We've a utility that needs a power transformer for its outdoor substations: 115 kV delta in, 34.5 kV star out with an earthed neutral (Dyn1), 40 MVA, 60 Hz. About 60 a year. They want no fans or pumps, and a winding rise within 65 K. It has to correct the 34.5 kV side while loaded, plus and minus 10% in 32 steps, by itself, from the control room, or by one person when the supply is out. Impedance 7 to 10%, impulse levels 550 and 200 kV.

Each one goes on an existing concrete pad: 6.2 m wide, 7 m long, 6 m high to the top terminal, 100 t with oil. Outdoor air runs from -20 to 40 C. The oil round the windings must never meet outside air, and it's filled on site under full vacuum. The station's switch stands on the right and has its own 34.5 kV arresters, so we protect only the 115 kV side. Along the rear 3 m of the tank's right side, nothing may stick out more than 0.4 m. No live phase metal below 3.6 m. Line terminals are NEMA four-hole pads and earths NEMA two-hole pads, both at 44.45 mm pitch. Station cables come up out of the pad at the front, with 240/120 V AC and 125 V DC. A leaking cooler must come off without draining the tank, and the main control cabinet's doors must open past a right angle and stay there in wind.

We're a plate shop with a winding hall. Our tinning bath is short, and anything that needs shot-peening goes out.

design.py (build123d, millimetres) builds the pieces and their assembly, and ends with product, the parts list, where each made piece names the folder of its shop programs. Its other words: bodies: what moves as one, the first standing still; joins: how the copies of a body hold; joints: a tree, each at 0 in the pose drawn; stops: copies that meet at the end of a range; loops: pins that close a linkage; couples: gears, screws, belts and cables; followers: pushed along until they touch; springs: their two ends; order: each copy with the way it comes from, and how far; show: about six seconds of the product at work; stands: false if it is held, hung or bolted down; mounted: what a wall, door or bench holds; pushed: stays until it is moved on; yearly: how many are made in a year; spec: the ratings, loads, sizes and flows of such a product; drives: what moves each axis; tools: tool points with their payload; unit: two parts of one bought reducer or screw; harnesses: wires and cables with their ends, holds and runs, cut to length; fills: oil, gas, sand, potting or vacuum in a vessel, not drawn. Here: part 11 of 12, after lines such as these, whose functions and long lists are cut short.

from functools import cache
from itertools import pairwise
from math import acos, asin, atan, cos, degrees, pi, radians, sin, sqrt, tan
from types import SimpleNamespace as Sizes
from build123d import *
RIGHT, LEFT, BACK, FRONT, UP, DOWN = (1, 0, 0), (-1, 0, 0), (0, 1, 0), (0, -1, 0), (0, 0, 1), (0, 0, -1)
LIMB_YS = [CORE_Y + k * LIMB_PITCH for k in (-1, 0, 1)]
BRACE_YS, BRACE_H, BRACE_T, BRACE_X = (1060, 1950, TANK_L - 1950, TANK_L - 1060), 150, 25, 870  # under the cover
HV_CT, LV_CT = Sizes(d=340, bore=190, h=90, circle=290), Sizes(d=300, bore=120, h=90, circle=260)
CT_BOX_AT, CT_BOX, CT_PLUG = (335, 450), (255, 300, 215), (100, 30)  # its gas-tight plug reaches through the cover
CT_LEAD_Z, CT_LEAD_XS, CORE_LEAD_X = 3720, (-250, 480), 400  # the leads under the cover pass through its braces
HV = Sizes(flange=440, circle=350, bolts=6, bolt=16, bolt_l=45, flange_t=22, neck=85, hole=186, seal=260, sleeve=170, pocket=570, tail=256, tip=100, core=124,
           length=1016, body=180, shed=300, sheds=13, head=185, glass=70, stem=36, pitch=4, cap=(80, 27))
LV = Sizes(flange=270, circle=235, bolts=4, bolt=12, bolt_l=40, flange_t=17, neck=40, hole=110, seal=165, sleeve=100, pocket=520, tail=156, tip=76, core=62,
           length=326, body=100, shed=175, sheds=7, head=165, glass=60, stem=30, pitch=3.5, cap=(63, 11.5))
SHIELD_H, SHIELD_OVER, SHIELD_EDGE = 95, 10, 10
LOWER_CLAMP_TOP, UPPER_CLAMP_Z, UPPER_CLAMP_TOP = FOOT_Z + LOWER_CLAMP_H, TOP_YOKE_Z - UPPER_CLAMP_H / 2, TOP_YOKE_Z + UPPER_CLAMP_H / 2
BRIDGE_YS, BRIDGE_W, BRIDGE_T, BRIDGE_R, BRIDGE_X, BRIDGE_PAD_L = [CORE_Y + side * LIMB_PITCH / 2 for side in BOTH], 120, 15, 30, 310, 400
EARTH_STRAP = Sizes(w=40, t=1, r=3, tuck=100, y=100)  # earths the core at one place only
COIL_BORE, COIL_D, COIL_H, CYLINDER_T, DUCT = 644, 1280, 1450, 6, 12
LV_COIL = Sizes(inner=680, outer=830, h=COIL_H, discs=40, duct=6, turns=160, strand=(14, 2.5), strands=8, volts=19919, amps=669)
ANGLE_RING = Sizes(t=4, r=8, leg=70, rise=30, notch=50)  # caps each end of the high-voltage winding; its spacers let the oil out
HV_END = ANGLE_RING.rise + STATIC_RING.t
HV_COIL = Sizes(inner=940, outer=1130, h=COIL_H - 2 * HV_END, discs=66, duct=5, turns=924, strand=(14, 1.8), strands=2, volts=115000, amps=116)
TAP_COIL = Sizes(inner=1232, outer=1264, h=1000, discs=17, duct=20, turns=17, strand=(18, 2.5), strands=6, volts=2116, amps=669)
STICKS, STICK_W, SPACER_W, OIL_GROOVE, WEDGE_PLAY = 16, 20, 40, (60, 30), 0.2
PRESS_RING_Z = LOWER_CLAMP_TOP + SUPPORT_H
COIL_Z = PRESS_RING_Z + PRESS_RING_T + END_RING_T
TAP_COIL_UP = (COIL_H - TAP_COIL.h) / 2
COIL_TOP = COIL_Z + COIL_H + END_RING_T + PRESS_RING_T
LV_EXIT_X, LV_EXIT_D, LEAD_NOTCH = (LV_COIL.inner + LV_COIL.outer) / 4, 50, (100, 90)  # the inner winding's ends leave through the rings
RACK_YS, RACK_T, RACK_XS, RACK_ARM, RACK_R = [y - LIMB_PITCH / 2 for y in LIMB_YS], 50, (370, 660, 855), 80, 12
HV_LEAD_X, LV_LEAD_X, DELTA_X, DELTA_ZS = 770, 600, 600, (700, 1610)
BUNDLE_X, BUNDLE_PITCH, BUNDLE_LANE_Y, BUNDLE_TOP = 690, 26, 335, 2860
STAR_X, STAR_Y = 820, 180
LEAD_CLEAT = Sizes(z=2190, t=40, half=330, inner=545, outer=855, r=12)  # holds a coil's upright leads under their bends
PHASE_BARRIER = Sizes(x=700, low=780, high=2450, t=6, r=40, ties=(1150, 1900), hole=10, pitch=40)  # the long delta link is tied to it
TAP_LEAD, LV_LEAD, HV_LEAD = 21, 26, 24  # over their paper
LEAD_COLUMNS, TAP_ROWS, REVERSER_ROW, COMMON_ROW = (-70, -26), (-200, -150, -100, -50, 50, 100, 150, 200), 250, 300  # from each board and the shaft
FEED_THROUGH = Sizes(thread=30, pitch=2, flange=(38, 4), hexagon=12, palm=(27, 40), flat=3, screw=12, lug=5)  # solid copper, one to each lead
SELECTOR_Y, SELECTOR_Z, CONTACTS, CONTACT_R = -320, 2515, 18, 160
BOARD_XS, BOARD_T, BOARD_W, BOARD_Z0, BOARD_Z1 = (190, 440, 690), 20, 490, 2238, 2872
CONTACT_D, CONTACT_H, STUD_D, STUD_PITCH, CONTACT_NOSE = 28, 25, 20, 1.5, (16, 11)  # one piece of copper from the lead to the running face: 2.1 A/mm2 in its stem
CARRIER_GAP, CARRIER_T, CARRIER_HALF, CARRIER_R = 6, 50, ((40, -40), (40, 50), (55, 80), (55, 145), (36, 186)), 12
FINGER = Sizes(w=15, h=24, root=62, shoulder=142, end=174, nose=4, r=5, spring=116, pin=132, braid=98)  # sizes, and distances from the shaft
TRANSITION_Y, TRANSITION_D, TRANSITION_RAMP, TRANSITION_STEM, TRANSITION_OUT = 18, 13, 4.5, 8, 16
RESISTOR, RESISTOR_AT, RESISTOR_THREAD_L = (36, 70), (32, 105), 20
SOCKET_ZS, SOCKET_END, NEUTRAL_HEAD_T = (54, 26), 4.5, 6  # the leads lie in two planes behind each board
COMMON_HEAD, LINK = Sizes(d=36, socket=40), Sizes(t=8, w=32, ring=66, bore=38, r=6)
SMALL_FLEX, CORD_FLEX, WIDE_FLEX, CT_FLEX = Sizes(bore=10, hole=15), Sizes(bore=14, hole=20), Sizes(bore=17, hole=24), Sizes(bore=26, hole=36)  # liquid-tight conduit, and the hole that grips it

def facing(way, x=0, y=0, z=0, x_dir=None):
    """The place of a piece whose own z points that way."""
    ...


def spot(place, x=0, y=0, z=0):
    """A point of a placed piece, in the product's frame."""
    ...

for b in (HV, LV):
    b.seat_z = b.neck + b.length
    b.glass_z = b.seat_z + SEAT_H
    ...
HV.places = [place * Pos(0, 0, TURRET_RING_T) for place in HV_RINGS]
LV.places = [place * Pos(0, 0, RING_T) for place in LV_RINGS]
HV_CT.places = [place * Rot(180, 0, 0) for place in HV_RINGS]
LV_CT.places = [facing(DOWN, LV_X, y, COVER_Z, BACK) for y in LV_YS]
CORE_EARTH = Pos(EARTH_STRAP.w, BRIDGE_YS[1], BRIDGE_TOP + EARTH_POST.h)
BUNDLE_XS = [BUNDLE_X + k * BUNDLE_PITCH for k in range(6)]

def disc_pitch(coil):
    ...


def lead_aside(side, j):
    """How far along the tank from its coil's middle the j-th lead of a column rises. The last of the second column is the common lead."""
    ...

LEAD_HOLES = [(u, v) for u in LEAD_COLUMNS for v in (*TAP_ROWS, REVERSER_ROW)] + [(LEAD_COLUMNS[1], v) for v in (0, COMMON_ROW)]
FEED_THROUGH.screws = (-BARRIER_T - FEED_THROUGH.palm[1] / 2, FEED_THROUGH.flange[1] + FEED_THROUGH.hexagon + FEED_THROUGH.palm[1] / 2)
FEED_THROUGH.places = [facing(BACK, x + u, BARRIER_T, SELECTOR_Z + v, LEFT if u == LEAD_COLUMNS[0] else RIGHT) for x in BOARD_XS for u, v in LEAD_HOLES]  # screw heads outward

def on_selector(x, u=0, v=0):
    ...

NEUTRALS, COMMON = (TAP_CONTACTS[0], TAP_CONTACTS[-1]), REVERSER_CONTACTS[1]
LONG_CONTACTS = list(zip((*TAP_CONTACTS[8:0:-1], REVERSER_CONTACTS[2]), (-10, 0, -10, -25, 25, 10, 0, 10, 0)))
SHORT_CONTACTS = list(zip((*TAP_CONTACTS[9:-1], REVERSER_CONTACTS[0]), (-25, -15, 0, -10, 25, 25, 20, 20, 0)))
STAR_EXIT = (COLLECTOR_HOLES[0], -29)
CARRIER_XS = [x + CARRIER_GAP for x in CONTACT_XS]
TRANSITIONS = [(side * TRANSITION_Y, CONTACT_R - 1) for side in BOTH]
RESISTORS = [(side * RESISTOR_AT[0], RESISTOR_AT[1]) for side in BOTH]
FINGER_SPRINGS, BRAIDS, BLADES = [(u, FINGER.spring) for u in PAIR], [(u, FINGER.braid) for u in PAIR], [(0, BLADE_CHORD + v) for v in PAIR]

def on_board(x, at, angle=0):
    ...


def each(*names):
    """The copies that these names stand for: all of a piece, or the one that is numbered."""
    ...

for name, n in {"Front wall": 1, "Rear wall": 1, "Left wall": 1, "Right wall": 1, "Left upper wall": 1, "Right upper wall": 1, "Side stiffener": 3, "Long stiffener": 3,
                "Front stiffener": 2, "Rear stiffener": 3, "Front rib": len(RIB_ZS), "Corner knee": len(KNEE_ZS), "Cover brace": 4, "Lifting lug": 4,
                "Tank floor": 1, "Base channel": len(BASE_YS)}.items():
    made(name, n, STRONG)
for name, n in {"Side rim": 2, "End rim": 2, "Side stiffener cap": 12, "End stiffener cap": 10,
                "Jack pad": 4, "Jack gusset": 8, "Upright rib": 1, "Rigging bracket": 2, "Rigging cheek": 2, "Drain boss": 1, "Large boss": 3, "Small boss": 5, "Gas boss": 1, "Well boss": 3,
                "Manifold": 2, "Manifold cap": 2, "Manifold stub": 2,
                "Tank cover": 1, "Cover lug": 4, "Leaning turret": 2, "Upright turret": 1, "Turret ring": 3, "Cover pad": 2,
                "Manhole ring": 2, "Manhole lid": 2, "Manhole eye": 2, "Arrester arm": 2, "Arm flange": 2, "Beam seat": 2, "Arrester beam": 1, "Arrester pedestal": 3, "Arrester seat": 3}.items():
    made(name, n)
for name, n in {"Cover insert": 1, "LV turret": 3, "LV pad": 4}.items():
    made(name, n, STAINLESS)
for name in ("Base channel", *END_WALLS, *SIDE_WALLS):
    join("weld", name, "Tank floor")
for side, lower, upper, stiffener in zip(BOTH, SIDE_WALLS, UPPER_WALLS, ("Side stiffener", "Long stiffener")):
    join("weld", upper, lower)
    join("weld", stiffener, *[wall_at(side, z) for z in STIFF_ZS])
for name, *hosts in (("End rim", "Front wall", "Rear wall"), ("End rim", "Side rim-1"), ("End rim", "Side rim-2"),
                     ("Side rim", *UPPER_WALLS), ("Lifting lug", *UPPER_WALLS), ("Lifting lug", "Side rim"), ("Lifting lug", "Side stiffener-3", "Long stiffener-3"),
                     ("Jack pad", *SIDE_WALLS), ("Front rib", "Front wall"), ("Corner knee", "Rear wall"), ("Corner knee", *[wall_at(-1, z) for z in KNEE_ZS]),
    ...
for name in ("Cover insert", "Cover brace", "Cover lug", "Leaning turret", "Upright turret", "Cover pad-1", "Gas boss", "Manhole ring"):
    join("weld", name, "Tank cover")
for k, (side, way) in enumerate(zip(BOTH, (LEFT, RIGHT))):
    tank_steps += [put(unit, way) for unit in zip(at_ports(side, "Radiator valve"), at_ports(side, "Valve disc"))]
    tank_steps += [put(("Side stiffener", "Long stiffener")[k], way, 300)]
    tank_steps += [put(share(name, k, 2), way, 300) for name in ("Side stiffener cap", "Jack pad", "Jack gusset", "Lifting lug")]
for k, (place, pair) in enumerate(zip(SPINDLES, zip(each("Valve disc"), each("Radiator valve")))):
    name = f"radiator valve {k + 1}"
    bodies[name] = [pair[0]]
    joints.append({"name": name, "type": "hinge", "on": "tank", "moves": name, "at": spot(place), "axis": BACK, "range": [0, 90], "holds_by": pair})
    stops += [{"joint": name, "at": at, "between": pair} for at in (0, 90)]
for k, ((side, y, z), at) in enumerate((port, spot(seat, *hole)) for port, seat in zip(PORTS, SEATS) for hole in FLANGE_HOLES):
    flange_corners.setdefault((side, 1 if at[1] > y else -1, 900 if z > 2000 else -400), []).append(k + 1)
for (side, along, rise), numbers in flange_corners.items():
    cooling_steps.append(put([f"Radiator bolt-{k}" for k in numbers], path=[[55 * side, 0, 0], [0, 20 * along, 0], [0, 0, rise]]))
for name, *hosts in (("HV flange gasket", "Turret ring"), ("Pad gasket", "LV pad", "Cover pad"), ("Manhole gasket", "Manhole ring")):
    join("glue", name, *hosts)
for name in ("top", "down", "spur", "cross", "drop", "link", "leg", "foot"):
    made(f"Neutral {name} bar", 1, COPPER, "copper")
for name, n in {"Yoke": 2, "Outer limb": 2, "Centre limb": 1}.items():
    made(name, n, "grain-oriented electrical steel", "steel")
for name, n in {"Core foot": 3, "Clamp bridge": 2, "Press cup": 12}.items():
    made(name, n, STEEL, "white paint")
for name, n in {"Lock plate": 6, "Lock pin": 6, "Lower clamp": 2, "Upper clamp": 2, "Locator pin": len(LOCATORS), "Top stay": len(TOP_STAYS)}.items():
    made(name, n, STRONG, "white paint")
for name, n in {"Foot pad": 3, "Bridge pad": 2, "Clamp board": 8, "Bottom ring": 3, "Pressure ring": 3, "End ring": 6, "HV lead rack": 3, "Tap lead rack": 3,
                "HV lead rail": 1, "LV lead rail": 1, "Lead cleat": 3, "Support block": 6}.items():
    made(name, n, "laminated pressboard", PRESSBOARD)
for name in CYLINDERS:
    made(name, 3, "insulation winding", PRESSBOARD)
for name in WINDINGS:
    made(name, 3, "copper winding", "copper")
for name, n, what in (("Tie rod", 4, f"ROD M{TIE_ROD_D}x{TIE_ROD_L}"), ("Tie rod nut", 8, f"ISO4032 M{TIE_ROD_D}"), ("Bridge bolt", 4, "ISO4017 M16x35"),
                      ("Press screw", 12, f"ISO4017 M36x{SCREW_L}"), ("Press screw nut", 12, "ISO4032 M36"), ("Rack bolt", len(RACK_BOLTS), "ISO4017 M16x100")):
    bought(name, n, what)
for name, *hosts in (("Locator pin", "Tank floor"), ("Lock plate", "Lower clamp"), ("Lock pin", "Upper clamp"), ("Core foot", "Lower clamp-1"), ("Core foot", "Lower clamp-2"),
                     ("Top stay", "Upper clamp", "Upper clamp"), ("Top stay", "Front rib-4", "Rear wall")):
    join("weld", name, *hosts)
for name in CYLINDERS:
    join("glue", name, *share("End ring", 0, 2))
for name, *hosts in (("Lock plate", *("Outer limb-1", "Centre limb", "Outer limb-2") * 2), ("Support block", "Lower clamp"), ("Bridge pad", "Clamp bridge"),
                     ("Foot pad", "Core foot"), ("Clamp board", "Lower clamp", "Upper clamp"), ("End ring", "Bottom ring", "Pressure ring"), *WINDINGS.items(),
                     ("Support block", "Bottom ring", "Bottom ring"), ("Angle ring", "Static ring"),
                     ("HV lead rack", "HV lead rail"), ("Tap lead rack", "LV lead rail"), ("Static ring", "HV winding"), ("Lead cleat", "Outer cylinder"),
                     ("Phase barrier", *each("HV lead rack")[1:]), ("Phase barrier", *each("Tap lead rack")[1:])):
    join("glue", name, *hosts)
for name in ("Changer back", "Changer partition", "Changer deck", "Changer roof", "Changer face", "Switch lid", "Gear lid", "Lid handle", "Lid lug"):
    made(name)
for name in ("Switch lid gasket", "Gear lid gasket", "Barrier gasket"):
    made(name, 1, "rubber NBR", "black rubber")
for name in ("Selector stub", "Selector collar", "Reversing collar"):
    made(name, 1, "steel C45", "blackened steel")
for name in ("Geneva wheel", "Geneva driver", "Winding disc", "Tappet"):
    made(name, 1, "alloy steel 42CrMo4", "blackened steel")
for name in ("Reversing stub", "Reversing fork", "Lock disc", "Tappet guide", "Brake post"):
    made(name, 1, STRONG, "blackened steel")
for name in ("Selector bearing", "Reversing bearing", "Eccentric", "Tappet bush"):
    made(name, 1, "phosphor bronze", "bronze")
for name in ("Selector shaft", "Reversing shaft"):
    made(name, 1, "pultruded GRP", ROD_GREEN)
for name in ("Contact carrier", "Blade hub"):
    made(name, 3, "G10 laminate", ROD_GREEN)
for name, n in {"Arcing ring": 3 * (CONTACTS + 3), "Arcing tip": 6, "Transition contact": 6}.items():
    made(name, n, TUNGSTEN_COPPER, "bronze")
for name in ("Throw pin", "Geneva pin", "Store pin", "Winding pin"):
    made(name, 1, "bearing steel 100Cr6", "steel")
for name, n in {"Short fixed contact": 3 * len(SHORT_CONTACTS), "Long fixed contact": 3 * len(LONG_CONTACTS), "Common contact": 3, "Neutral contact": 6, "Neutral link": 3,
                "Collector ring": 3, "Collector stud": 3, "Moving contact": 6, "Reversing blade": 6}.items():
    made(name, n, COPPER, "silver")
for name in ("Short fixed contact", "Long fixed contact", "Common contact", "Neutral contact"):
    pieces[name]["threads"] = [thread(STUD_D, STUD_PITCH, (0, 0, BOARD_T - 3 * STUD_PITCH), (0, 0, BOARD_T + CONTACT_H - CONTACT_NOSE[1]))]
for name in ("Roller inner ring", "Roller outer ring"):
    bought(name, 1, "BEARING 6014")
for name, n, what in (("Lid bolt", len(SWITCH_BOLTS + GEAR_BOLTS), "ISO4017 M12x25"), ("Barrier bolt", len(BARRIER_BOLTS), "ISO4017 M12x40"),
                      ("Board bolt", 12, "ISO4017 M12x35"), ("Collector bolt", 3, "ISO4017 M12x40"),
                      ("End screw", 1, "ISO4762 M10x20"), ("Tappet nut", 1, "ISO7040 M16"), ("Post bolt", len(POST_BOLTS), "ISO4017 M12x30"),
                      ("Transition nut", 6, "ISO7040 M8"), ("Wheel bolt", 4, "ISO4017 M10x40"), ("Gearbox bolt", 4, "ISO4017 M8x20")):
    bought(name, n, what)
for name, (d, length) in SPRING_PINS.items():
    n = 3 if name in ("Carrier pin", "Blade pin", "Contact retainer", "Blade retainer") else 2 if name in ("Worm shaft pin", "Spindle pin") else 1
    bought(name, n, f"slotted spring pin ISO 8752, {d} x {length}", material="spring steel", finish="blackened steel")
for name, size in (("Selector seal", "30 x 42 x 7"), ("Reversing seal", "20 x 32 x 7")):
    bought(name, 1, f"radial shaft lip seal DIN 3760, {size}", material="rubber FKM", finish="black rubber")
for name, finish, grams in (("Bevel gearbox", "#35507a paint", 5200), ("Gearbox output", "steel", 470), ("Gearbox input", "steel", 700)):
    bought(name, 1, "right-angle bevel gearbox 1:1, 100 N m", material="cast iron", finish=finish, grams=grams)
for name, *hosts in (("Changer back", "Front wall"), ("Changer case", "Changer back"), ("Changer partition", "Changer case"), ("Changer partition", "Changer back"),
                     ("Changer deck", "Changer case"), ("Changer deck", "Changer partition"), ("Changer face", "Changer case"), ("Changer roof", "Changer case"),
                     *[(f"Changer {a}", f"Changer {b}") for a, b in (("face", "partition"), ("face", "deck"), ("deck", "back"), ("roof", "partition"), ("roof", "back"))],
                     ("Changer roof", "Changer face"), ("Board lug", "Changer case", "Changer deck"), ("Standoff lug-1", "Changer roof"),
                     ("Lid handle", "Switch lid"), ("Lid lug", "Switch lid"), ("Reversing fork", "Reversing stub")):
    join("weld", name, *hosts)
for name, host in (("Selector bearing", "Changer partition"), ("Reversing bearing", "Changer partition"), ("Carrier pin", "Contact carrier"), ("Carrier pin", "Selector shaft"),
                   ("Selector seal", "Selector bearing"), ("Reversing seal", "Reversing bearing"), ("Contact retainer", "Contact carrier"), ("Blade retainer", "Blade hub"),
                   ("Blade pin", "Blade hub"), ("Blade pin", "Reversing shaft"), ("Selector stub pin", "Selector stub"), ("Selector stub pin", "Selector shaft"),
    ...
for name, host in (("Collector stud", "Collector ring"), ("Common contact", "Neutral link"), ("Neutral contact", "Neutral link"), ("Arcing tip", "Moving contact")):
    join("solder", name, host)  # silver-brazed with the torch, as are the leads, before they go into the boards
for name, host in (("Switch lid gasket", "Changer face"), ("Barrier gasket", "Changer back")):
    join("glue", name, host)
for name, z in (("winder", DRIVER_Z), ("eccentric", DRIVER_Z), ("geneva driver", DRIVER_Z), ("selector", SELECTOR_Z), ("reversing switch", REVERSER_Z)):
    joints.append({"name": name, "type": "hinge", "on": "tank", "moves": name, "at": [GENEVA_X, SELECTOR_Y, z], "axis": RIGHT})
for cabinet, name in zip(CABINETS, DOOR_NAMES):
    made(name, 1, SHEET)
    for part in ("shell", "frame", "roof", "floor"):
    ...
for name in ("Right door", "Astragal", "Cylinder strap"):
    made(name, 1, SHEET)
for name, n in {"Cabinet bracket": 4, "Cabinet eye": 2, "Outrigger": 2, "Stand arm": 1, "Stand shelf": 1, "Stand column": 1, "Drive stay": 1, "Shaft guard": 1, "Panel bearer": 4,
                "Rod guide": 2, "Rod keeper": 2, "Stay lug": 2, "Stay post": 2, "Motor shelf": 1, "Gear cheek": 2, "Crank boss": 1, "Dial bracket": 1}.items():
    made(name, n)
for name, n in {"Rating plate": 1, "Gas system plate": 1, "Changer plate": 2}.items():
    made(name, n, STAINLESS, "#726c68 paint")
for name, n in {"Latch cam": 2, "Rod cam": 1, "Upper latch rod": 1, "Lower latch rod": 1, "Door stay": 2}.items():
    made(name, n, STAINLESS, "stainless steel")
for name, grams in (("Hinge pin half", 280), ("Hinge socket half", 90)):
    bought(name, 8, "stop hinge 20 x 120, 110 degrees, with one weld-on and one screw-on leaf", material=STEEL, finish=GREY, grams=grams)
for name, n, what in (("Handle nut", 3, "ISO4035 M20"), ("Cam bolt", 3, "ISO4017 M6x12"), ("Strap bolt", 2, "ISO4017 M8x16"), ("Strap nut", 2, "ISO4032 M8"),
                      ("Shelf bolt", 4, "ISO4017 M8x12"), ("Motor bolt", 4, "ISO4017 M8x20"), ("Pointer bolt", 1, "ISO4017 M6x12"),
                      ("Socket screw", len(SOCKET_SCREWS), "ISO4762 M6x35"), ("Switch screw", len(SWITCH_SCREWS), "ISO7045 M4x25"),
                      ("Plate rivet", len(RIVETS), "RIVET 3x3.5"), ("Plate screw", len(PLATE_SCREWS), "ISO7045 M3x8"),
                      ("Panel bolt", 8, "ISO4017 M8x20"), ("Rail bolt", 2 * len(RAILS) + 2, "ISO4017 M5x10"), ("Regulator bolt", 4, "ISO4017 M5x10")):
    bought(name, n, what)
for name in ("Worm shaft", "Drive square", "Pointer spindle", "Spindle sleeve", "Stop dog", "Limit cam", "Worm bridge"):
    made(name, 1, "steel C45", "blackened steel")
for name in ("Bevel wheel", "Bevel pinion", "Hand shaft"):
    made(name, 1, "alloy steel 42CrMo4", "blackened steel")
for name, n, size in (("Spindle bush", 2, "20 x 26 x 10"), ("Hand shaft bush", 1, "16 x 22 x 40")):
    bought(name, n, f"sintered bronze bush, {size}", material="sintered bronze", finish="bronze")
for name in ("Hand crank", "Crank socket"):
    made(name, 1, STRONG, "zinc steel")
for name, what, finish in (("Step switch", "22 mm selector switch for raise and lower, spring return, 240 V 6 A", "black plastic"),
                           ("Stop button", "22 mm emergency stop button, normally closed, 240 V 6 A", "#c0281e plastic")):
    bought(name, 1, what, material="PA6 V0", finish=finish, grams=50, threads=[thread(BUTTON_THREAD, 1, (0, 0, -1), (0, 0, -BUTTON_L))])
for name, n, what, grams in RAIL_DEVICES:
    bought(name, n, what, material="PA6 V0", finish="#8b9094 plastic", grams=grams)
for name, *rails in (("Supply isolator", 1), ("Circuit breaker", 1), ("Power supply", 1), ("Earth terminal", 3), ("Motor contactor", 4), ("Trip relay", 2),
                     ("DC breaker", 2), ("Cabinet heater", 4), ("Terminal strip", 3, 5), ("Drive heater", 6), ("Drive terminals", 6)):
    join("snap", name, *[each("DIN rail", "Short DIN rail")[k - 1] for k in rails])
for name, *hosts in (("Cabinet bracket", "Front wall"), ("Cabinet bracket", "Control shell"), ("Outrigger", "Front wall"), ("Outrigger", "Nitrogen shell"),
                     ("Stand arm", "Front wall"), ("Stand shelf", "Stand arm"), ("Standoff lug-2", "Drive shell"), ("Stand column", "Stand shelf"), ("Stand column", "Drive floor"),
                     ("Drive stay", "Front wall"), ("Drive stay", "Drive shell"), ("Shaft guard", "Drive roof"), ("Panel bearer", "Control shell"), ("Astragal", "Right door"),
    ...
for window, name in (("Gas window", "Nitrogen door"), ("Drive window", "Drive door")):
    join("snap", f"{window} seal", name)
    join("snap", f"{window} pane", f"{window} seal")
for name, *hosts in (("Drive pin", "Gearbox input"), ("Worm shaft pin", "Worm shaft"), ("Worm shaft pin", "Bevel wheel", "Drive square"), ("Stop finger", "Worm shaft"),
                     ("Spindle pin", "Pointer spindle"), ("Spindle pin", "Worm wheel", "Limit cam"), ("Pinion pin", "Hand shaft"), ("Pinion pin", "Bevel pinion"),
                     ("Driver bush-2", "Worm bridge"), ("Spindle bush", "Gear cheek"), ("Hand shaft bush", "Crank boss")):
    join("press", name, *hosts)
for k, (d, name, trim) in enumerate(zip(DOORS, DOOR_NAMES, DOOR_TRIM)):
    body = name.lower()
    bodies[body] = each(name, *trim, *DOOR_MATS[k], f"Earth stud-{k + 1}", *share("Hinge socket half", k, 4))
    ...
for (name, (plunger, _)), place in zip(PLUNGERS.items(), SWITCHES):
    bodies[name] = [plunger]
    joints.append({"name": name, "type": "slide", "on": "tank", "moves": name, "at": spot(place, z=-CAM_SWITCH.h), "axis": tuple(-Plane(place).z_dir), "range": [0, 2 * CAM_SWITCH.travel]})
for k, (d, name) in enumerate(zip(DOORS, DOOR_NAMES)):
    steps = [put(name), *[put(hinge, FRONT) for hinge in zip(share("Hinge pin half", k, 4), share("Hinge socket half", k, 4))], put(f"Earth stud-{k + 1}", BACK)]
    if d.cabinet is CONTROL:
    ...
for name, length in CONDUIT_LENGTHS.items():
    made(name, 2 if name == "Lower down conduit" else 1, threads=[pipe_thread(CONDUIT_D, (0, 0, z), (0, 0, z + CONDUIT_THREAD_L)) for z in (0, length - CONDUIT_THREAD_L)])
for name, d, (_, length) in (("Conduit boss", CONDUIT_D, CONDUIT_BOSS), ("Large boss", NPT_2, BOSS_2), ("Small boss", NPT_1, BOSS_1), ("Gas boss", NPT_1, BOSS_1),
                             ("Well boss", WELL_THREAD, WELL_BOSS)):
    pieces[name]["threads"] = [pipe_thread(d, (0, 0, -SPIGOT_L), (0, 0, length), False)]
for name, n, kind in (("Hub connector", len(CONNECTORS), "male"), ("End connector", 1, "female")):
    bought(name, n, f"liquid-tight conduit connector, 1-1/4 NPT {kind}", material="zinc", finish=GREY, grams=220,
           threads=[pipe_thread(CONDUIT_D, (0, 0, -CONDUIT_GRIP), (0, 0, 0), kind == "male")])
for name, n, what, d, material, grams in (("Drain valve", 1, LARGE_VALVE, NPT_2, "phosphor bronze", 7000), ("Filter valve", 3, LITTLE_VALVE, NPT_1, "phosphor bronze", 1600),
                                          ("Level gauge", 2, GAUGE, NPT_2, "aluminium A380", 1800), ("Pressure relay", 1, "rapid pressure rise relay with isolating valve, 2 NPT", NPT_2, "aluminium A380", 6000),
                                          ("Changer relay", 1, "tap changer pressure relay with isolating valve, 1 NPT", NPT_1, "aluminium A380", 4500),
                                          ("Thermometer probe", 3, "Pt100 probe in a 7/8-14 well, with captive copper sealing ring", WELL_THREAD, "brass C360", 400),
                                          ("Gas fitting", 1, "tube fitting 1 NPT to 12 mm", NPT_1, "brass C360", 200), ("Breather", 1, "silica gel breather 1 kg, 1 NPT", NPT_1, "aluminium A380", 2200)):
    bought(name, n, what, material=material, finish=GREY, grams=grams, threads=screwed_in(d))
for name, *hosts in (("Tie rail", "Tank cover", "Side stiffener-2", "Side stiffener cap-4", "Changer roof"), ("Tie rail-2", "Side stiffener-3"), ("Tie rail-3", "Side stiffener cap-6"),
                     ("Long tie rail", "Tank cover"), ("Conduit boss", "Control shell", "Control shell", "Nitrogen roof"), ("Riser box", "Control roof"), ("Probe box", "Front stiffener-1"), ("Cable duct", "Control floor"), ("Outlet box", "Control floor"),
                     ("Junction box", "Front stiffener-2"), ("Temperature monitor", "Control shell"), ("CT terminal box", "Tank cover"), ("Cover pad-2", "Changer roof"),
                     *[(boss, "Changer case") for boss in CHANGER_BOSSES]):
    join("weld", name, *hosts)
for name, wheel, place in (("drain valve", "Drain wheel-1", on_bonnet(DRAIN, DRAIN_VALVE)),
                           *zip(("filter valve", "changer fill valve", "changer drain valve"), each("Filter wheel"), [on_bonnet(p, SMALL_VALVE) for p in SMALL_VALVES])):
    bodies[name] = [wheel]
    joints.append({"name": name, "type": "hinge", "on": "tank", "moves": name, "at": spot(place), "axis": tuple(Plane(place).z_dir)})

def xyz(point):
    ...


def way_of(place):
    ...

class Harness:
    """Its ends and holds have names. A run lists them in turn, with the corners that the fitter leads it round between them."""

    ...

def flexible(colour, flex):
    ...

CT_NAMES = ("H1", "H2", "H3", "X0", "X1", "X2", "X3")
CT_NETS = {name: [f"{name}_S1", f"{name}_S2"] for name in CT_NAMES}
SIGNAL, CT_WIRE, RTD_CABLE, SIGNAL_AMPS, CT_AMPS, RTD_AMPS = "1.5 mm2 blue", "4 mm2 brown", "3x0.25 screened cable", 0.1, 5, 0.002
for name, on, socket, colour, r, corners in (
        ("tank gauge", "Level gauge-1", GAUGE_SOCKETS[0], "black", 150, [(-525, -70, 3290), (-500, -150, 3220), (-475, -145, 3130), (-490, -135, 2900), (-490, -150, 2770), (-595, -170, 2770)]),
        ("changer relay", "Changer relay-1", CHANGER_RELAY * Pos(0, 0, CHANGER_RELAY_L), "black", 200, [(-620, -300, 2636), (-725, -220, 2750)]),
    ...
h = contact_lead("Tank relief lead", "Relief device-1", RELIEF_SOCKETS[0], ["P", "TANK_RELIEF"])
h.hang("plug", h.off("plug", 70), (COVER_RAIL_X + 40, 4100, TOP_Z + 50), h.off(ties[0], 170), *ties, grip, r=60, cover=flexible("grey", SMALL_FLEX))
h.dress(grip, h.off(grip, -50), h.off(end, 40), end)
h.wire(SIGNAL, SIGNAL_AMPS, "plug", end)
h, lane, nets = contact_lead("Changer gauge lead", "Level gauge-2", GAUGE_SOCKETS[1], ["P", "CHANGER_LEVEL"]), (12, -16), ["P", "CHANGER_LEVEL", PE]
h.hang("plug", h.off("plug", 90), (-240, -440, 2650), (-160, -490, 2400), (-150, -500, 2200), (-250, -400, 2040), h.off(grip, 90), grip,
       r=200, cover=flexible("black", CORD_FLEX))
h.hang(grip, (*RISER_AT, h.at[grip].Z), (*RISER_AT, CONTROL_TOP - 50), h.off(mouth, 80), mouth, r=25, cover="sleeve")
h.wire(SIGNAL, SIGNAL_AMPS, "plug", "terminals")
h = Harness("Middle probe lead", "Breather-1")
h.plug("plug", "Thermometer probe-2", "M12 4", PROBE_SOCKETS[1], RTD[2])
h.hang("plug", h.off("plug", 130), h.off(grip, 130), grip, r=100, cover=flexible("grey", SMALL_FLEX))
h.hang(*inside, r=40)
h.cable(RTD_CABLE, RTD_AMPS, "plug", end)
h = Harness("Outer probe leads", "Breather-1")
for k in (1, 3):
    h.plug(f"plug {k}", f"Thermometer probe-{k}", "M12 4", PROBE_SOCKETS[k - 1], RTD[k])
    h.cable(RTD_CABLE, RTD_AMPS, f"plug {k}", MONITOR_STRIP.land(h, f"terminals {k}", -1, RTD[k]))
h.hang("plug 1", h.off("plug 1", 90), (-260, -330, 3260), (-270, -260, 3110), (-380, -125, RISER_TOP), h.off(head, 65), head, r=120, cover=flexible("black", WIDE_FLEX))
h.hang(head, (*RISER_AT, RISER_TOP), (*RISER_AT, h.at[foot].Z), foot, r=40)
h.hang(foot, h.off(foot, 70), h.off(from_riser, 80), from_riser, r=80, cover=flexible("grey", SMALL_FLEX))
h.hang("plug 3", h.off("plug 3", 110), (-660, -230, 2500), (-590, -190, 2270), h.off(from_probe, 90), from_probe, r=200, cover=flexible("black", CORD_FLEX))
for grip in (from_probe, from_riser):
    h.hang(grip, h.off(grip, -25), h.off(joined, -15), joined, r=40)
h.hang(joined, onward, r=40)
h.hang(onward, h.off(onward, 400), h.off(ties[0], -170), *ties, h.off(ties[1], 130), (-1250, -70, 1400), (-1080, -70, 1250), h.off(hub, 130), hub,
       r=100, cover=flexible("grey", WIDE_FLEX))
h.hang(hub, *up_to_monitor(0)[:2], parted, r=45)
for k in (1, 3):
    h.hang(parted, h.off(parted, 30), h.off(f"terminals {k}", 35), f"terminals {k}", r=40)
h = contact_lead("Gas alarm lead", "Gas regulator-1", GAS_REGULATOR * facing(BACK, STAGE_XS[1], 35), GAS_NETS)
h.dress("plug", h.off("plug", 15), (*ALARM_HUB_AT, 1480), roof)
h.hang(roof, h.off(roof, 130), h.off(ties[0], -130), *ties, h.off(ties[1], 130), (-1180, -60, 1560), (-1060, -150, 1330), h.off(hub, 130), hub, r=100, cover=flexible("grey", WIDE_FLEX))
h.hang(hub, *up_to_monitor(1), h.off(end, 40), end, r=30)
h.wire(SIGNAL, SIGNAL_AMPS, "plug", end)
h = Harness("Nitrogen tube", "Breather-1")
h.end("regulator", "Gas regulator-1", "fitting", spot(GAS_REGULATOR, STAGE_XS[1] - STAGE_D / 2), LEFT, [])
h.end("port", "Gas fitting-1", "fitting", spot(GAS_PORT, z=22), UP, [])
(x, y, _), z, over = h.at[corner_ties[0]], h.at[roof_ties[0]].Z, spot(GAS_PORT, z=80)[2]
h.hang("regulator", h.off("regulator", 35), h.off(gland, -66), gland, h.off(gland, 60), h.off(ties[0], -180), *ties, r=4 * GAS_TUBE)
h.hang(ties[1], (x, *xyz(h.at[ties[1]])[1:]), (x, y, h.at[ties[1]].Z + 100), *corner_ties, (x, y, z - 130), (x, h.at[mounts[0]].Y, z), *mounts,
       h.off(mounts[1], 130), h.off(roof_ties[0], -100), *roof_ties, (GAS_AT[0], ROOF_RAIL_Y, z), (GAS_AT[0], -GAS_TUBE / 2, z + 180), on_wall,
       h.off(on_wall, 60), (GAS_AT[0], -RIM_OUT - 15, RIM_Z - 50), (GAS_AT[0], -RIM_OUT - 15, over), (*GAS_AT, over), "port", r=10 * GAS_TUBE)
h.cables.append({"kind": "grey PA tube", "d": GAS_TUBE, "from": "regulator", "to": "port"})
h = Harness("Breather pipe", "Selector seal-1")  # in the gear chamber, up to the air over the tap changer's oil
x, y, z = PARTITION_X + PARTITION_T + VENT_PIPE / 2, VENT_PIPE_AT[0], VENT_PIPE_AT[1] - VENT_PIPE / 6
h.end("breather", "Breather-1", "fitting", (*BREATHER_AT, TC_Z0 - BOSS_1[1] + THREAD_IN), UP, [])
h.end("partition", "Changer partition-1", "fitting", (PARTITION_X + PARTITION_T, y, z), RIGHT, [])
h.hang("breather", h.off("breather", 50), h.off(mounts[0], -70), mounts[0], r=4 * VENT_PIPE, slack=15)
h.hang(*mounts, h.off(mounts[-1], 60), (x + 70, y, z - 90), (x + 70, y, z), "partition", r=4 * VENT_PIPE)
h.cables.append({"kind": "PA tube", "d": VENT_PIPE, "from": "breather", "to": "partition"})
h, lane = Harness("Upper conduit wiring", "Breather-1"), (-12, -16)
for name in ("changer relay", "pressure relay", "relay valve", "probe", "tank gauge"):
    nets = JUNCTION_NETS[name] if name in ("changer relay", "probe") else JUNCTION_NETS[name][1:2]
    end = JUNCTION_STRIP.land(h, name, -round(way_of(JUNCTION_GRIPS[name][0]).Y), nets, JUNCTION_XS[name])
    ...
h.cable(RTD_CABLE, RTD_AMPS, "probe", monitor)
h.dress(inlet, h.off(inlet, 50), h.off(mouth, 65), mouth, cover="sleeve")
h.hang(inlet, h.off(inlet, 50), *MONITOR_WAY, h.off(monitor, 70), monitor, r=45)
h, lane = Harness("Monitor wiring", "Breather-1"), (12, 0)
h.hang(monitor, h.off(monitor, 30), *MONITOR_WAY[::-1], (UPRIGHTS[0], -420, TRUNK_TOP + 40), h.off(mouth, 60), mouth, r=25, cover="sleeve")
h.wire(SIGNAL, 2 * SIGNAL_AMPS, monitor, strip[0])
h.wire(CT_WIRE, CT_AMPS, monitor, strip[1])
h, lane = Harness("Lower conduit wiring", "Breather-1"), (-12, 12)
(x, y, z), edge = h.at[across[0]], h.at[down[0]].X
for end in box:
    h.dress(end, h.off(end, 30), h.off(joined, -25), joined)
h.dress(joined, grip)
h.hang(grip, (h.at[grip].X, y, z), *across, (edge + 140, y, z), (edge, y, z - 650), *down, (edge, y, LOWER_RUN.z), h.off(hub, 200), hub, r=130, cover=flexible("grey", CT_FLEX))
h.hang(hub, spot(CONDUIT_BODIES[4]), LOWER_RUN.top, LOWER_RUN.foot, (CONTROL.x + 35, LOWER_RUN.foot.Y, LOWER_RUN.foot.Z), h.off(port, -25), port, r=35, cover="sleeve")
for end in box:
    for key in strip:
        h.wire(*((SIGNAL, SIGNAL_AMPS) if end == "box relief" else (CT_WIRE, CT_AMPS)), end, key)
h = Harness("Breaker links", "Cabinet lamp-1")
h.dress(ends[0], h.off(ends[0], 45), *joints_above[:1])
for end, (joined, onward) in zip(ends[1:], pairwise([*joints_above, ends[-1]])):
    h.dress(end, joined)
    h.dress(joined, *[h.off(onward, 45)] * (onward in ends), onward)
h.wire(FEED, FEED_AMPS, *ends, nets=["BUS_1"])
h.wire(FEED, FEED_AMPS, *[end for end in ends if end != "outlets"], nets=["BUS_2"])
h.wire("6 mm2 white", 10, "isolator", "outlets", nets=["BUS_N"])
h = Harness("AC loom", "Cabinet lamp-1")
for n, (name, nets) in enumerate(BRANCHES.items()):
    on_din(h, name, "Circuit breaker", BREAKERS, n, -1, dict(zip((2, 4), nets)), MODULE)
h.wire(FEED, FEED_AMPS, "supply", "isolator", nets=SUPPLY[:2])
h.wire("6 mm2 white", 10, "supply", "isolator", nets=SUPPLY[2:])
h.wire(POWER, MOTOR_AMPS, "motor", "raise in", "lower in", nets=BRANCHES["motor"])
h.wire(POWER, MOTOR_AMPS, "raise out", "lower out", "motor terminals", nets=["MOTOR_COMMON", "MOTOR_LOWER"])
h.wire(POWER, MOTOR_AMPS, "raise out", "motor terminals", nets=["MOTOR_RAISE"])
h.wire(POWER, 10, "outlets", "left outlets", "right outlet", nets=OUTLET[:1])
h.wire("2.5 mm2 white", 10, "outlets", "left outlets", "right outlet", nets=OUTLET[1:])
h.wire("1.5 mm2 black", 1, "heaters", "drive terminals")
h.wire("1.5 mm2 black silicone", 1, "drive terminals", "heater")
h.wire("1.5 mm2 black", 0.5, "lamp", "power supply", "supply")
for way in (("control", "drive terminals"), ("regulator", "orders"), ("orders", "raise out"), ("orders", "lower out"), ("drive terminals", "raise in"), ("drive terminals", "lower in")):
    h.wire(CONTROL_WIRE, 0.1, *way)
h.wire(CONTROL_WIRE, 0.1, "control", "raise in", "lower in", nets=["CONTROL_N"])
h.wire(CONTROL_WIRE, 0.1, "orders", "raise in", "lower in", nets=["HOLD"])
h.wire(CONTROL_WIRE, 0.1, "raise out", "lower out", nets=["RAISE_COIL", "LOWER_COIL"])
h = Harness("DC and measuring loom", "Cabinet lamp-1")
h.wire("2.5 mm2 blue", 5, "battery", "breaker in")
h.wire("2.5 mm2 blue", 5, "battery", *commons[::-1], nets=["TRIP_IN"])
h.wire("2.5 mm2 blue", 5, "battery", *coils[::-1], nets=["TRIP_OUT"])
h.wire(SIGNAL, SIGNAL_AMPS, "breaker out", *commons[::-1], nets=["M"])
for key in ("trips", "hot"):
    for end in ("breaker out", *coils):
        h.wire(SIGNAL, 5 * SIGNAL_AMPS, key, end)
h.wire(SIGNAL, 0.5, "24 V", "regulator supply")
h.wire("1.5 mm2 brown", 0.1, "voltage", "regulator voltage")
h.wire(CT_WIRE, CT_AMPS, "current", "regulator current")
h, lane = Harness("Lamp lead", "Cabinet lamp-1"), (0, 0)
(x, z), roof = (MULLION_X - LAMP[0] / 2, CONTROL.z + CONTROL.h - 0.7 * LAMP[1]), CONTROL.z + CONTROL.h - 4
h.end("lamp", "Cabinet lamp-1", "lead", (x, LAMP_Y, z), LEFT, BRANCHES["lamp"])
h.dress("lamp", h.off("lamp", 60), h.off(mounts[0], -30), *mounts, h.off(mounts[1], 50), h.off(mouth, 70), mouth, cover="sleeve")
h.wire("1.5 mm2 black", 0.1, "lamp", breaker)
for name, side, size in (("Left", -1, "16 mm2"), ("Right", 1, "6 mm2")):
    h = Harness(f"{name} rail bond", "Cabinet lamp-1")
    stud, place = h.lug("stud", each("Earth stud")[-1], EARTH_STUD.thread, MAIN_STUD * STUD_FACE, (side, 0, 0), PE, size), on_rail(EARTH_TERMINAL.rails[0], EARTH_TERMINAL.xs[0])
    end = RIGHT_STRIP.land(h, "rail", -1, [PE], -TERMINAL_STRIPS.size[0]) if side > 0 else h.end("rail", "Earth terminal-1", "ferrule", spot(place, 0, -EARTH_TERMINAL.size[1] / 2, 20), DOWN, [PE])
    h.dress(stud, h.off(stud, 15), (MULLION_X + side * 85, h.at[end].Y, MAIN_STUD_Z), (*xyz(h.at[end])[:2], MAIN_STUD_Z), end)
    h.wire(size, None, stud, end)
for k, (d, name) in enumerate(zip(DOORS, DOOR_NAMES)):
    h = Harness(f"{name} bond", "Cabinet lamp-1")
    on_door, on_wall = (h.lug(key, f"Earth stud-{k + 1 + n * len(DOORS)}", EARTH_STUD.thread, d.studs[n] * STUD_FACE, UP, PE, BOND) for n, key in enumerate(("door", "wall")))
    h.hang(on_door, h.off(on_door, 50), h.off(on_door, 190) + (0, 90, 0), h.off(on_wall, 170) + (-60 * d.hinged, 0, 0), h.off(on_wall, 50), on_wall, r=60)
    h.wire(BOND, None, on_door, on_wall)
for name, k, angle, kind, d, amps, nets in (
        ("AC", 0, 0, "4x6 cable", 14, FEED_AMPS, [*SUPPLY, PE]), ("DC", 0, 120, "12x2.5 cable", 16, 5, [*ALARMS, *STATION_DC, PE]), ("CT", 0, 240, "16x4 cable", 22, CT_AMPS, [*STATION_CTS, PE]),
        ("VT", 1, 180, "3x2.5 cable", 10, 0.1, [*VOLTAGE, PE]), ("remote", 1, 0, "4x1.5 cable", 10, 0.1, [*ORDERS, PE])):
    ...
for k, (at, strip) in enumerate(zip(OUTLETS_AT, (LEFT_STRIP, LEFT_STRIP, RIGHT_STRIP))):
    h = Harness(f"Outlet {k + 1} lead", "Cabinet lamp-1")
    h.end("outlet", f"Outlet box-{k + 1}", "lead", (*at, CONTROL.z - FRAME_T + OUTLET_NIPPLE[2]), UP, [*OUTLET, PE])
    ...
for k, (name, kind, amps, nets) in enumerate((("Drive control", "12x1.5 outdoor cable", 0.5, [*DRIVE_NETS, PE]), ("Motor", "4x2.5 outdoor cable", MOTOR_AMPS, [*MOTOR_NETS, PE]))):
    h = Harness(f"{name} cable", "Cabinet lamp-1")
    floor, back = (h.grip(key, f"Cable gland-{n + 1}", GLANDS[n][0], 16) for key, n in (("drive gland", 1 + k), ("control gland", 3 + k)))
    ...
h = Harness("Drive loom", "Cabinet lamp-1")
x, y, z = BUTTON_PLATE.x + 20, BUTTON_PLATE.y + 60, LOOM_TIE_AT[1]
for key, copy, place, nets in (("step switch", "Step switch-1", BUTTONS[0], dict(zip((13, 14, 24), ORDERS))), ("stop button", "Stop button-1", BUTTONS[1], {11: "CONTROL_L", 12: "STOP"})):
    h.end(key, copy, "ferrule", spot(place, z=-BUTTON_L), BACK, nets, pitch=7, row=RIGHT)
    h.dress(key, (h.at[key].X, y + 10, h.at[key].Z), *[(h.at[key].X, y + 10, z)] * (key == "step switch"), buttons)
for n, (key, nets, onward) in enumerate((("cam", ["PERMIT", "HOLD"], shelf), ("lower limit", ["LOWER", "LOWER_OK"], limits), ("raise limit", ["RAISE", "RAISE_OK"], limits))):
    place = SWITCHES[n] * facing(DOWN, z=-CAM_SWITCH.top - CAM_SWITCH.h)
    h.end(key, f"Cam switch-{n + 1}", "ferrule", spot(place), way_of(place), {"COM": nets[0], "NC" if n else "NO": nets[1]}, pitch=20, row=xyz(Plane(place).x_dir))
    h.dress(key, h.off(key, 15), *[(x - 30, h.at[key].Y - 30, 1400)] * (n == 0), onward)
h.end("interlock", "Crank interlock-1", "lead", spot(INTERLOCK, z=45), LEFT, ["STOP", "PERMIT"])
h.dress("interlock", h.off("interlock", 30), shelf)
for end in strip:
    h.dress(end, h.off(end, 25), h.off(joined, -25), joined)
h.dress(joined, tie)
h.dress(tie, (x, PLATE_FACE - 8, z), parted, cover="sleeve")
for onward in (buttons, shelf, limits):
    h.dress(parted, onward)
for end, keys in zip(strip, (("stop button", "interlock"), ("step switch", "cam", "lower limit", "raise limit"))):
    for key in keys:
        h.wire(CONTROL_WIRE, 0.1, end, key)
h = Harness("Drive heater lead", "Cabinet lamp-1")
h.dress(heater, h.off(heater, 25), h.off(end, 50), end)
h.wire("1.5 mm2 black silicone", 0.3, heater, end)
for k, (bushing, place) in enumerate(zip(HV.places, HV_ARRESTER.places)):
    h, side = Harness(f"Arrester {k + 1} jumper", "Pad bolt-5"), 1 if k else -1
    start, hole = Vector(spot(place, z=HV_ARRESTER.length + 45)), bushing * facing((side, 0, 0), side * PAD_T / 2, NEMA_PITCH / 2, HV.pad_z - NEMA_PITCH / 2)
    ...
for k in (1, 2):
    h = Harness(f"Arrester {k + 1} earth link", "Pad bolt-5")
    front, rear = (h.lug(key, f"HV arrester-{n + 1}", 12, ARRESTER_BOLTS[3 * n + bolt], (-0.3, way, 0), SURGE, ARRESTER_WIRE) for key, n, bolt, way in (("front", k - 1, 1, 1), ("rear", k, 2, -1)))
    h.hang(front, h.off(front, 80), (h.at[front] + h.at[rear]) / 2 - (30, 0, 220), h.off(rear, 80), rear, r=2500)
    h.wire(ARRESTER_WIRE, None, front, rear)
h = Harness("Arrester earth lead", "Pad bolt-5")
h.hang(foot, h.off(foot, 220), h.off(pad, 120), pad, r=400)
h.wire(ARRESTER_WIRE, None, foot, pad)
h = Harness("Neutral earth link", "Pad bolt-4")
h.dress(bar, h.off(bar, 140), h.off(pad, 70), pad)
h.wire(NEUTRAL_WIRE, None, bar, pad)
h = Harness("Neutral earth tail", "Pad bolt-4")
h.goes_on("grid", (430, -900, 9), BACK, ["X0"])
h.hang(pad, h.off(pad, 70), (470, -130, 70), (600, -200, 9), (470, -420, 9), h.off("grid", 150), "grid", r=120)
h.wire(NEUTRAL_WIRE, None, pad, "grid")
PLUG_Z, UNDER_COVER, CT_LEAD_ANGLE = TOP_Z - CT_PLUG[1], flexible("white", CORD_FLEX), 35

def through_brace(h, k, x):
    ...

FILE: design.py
for kind, ct, x, names, side in (("HV", HV_CT, CT_LEAD_XS[0], CT_NAMES[:3], -1), ("LV", LV_CT, CT_LEAD_XS[1], CT_NAMES[3:], 1)):
    h = Harness(f"{kind} current transformer leads", "CT bolt-14")
    plug = h.end("plug", "CT terminal box-1", "ferrule", (CT_BOX_AT[0] + side * 20, CT_BOX_AT[1], PLUG_Z), DOWN, [net for name in names for net in CT_NETS[name]], pitch=9, row=BACK)
    via = [plug, h.off(plug, 70), (x, CT_BOX_AT[1] + 90, CT_LEAD_Z - 15)]
    for k, (name, place) in enumerate(zip(names, ct.places)):
        down, angle = way_of(place), radians(CT_LEAD_ANGLE)
        start = Vector(spot(place, z=ct.h)) + (Vector(RIGHT).cross(down) * sin(angle) - Vector(RIGHT) * side * cos(angle)) * (ct.d + ct.bore) / 4
        h.end(name, f"{kind} current transformer-{k + 1}", "lead", start, down, CT_NETS[name])
        y = max(start.Y, CT_BOX_AT[1] + 300) - 60
        via += [through_brace(h, n, x) for n, brace in enumerate(BRACE_YS) if brace < y and f"brace {n + 1}" not in h.holds]
        branch = [(x, y + 60, CT_LEAD_Z), (start.X - side * 60, start.Y, min(CT_LEAD_Z, h.off(name, 60).Z)), (*xyz(h.off(name, 60))[:2], min(CT_LEAD_Z, h.off(name, 60).Z)), name]
        if name != names[-1]:
            via.append(h.hold(f"{name} joins", (x, y, CT_LEAD_Z), BACK))
            h.hang(via[-1], *branch, r=30, cover="white sleeve")
        h.wire("4 mm2 brown PTFE", CT_AMPS, name, plug)
    h.hang(*via, *branch, r=60, cover=UNDER_COVER)

h = Harness("Core earth lead", "CT bolt-14")  # a link in the terminal box joins it to the tank
plug = h.end("plug", "CT terminal box-1", "ferrule", (*CT_BOX_AT, PLUG_Z), DOWN, ["CORE"])
core = h.lug("core", "Core earth strap-1", 10, CORE_EARTH * Pos(0, 0, EARTH_STRAP.t), RIGHT, "CORE", "16 mm2", after="Manhole gasket-2")
h.hang(plug, h.off(plug, 90), (CORE_LEAD_X, CT_BOX_AT[1] + 250, CT_LEAD_Z), *[through_brace(h, k, CORE_LEAD_X) for k in range(3)], (CORE_LEAD_X, BRIDGE_YS[1], CT_LEAD_Z),
       (CORE_LEAD_X, BRIDGE_YS[1], h.at[core].Z + 100), h.off(core, 100), core, r=150, cover=UNDER_COVER)
h.wire("16 mm2 black PTFE", None, plug, core)

# Leads in the oil: paper-wrapped stranded copper, bent to shape and stiff enough to keep it between the racks
# They are brazed to the windings and contacts, and have crimped lugs at the bushings and the barrier.
# 95 mm2 at high voltage, in crepe paper tube; 300 at low voltage; 185 to the taps, of which one at a time carries the load.
# Dyn1, with H1 and X1 on the front limb as in IEEE C57.12.70: the main windings have one hand, and the delta lies on H1-H3, H2-H1 and H3-H2.
# The reversing blades lie on the start of the regulating winding for taps 1 to 16 up, and on its finish for taps 16 to 1 down
HV_WIRE, LV_WIRE, TAP_WIRE, CREPE_TUBE, LINE_AMPS = "95 mm2 brown", "300 mm2 brown", "185 mm2 brown", flexible("brown", WIDE_FLEX), 201
LEADS_LAID, BARRIER_SHUT, BOARDS_BOLTED = "LV lead rail-1", each("Barrier bolt")[-1], each("Board bolt")[-1]


def at_bushing(h, b, k, net):
    """The lug in a bushing's shield, which is screwed on through a manhole."""
    screw = f"Lead screw-{k + 1 + len(HV.places) * (b is LV)}"
    return h.end("bushing", screw, "screw", spot(b.places[k], z=b.shield_z - SHIELD_H), -way_of(b.places[k]), [net], after=screw, mm2=300, amps=800 if b is HV else 1200)


def at_barrier(h, key, k, side, row, end, net, size):
    """The lug on a feed-through: end 0 is in the tap changer, end 1 in the tank."""
    f, number = FEED_THROUGH, k * len(LEAD_HOLES) + LEAD_HOLES.index((LEAD_COLUMNS[side], row))
    screw = f.places[number] * facing(RIGHT, -f.flat, z=f.screws[end])
    return h.lug(key, f"Feed-through-{number + 1}", f.screw, screw, (FRONT, BACK)[end], net, size, 0, mm2=300, amps=1000, after=(BOARDS_BOLTED, BARRIER_SHUT)[end])


def splice(h, key, at, along, net):
    h.ends[key], h.at[key], h.pins[key] = {"by": "splice", "at": xyz(at), "along": xyz(along)}, Vector(at), {net: "1"}
    return key


def through_rack(h, key, name, n, x, z):
    return h.hold(f"{key} rack {n + 1}", (x, RACK_YS[n], z), BACK, by=f"{name} lead rack-{n + 1}")


for k, y in enumerate(LIMB_YS):
    h, net, x, end_x = Harness(f"Oil lead H{k + 1}", LEADS_LAID), CT_NAMES[k], -HV_LEAD_X, ANGLE_RING.notch - (HV_COIL.outer + WIDE_FLEX.hole) / 2 - 2
    n, (low, middle), top, bottom = (k + 1) % 3, DELTA_ZS, COIL_Z + COIL_H + OIL_GROOVE[1] - HV_LEAD / 2, COIL_Z - OIL_GROOVE[1] + HV_LEAD / 2
    start = h.end("start", f"HV winding-{k + 1}", "lead", (end_x, y, COIL_Z + COIL_H - HV_END), UP, [net])
    finish = h.end("finish", f"HV winding-{n + 1}", "lead", (end_x, LIMB_YS[n], COIL_Z + HV_END), DOWN, [net])
    joint, rail = splice(h, "joint", (x, y, COIL_TOP + 40), UP, net), h.hold("rail", (x, y, UPPER_CLAMP_Z), UP, by="HV lead rail-1")
    bushing, out = at_bushing(h, HV, k, net), [(end_x, LIMB_YS[n], bottom), (x, LIMB_YS[n], bottom)]
    h.dress(start, (end_x, y, top), (x, y, top), joint, cover=CREPE_TUBE)
    h.hang(joint, rail, (x, y, UPPER_CLAMP_TOP - 60), h.off(bushing, 110), bushing, r=100, cover=CREPE_TUBE)
    if n:
        rack = through_rack(h, "link", "HV", n, x, middle)
        link = [h.off(rack, 130), rack, h.off(rack, -130)]
    else:  # the long link is tied to the back of the last phase barrier as it rises
        racks, back = [through_rack(h, "link", "HV", m, x, low) for m in (1, 2)], RACK_YS[-1] + (RACK_T + HV_LEAD) / 2 + PHASE_BARRIER.t
        ties = [h.hold(f"tie {z}", (-DELTA_X, back, z), UP, tie="Phase barrier-2") for z in PHASE_BARRIER.ties]
        link = [h.off(racks[0], -350), *racks, h.off(racks[1], 130), h.off(ties[0], -220), *ties, h.off(ties[1], 130), (x, y - 300, top - 170)]
    h.dress(finish, *out, *link, h.off(joint, -190), joint, cover=CREPE_TUBE)
    for end, amps in ((start, HV_COIL.amps), (finish, HV_COIL.amps), (bushing, LINE_AMPS)):
        h.wire(HV_WIRE, amps, end, joint)

    h, net = Harness(f"Oil lead X{k + 1}", LEADS_LAID), CT_NAMES[4 + k]
    start, bushing = h.end("start", f"LV winding-{k + 1}", "lead", (LV_EXIT_X, y, COIL_Z + COIL_H), UP, [net]), at_bushing(h, LV, k + 1, net)
    rail, top = h.hold("rail", (LV_LEAD_X, y, UPPER_CLAMP_Z), UP, by="LV lead rail-1"), COIL_TOP + 65
    h.dress(start, (LV_EXIT_X, y, top), (LV_LEAD_X, y, top), rail)
    h.hang(rail, h.off(rail, 200), h.off(bushing, 130), bushing, r=130)
    h.wire(LV_WIRE, LV_COIL.amps, start, bushing)

    # Each tap rises through the cleat, runs forward through the racks and across to its feed-through; a pigtail goes on from there to its contact
    h, pigtails = Harness(f"Oil leads to taps {k + 1}", LEADS_LAID), Harness(f"Oil leads to contacts {k + 1}", f"Collector bolt-{k + 1}")
    leads = [(side, j, row, f"X{k + 1}_TAP{turn}", turn, f"{name} fixed contact-{k * len(contacts) + j + 1}", contacts[j], SOCKET_ZS[side], CONTACT_D)
             for side, (name, contacts, turns) in enumerate((("Long", LONG_CONTACTS, (*range(8, 0, -1), TAP_COIL.turns)), ("Short", SHORT_CONTACTS, (*range(9, TAP_COIL.turns), 0))))
             for j, (turn, row) in enumerate(zip(turns, (*TAP_ROWS, REVERSER_ROW)))]
    leads += [(1, len(TAP_ROWS) + 1, COMMON_ROW, f"X{k + 1}_COMMON", None, f"Common contact-{k + 1}", (COMMON, 0), COMMON_HEAD.socket, COMMON_HEAD.d),
              (1, None, 0, "X0", None, f"Collector stud-{k + 1}", STAR_EXIT, SOCKET_ZS[1], CONTACT_D)]
    for side, j, row, net, turn, contact, seat, socket, head in leads:
        key, size, place = net.split("_")[-1].lower(), LV_WIRE if row == COMMON_ROW else TAP_WIRE, on_board(BOARD_XS[k], *seat)
        lug_end = at_barrier(pigtails, f"{key} lug", k, side, row, 0, net, size)
        pigtails.end(key, contact, "solder", spot(place, head / 2 - 3, 0, -socket - (head - 14) / 2), Plane(place).x_dir, [net])
        pigtails.dress(key, pigtails.off(key, 115 if j is None else (70, 25)[side]), pigtails.off(lug_end, 20), lug_end)
        pigtails.wire(size, LV_COIL.amps, key, lug_end)
        if j is None:
            continue
        x, along, z, lane = BUNDLE_XS[2 * k + side], y + lead_aside(side, j), SELECTOR_Z + row, BUNDLE_LANE_Y - (2 * k + side) * BUNDLE_PITCH
        if turn is None:  # the inner winding's lower end leaves under the coil
            level = PRESS_RING_Z - 65
            h.end(key, f"LV winding-{k + 1}", "lead", (LV_EXIT_X, y, COIL_Z), DOWN, [net])
            rise = [(LV_EXIT_X, y, level), (x, y, level), (x, along, COIL_Z)]
        else:
            level = COIL_Z + TAP_COIL_UP + min(turn * disc_pitch(TAP_COIL) + TAP_LEAD / 2, TAP_COIL.h - TAP_LEAD / 2)
            start, rise = Vector(sqrt((TAP_COIL.outer / 2) ** 2 - (along - y) ** 2), along, level), [Vector(x, along, level + 2 * TAP_LEAD)]
            h.end(key, f"Regulating winding-{k + 1}", "lead", start, (rise[0] - start).normalized(), [net])
        cleat = h.hold(f"{key} cleat", (x, along, LEAD_CLEAT.z + LEAD_CLEAT.t / 2), UP, by=f"Lead cleat-{k + 1}")
        racks, lug_end = [through_rack(h, key, "Tap", n, x, z) for n in range(k, -1, -1)], at_barrier(h, f"{key} lug", k, side, row, 1, net, size)
        h.dress(key, *rise, cleat, (x, along, z), *racks, (x, lane, z), (h.at[lug_end].X, lane, z), lug_end)
        h.wire(size, LV_COIL.amps, key, lug_end)

h = Harness("Oil lead X0", LEADS_LAID)  # the star lead; the other two phases are brazed onto it
lugs, bushing = [at_barrier(h, f"phase {k + 1}", k, 1, 0, 1, "X0", LV_WIRE) for k in range(3)], at_bushing(h, LV, 0, "X0")
star = [lugs[0], *[splice(h, f"joint {k + 1}", (h.at[lugs[k]].X + 80, STAR_Y, SELECTOR_Z), RIGHT, "X0") for k in (1, 2)], bushing]
for lug_end, joint in zip(lugs, (star[1], *star[1:3])):
    h.dress(lug_end, (h.at[lug_end].X, STAR_Y, SELECTOR_Z), joint)
    h.wire(LV_WIRE, LV_COIL.amps, lug_end, joint)
h.dress(*star[1:3])
h.dress(star[2], (STAR_X, STAR_Y, SELECTOR_Z), (STAR_X, STAR_Y, BUNDLE_TOP + 40), h.off(bushing, 130), bushing)
h.wire(LV_WIRE, LV_COIL.amps, *star[1:])

# On each selector arm, braids join the two transition contacts and the two fingers to their resistors; they carry current only during a step
for k, x in enumerate(CARRIER_XS):
    h, back = Harness(f"Selector braids {k + 1}", f"Transition resistor-{2 * k + 2}"), x + CARRIER_T
    for n, (plunger, braid, (u, v)) in enumerate(zip(TRANSITIONS, BRAIDS, RESISTORS)):
        resistor, nets = f"Transition resistor-{2 * k + n + 1}", ([f"X{k + 1}_TRANSITION{n + 1}"], ["X0"])
        ends = (h.end(f"plunger {n + 1}", f"Transition contact-{2 * k + n + 1}", "solder", spot(on_selector(back + TRANSITION_OUT, *plunger)), RIGHT, nets[0]),
                h.end(f"top {n + 1}", resistor, "solder", spot(on_selector(back + RESISTOR[1] - 2, u, v + 14)), UP, nets[0]))
        h.dress(ends[0], h.off(ends[0], RESISTOR[1] - 2 - TRANSITION_OUT), h.off(ends[1], 20), ends[1])
        h.wire("6 mm2 brown flex", None, *ends)
        ends = (h.end(f"finger {n + 1}", f"Moving contact-{2 * k + n + 1}", "solder", spot(on_selector(x + FINGER.h - CARRIER_GAP, *braid)), RIGHT, nets[1]),
                h.end(f"foot {n + 1}", resistor, "solder", spot(on_selector(back + 2, u, v - 14)), DOWN, nets[1]))
        h.dress(ends[0], spot(on_selector(back + 18, *braid)), spot(on_selector(back + 18, braid[0], v - 45)), spot(on_selector(back + 4, u, v - 45)), ends[1])
        h.wire("6 mm2 brown flex", None, *ends)
product = {
    "name": "Substation power transformer",
    "yearly": 60,
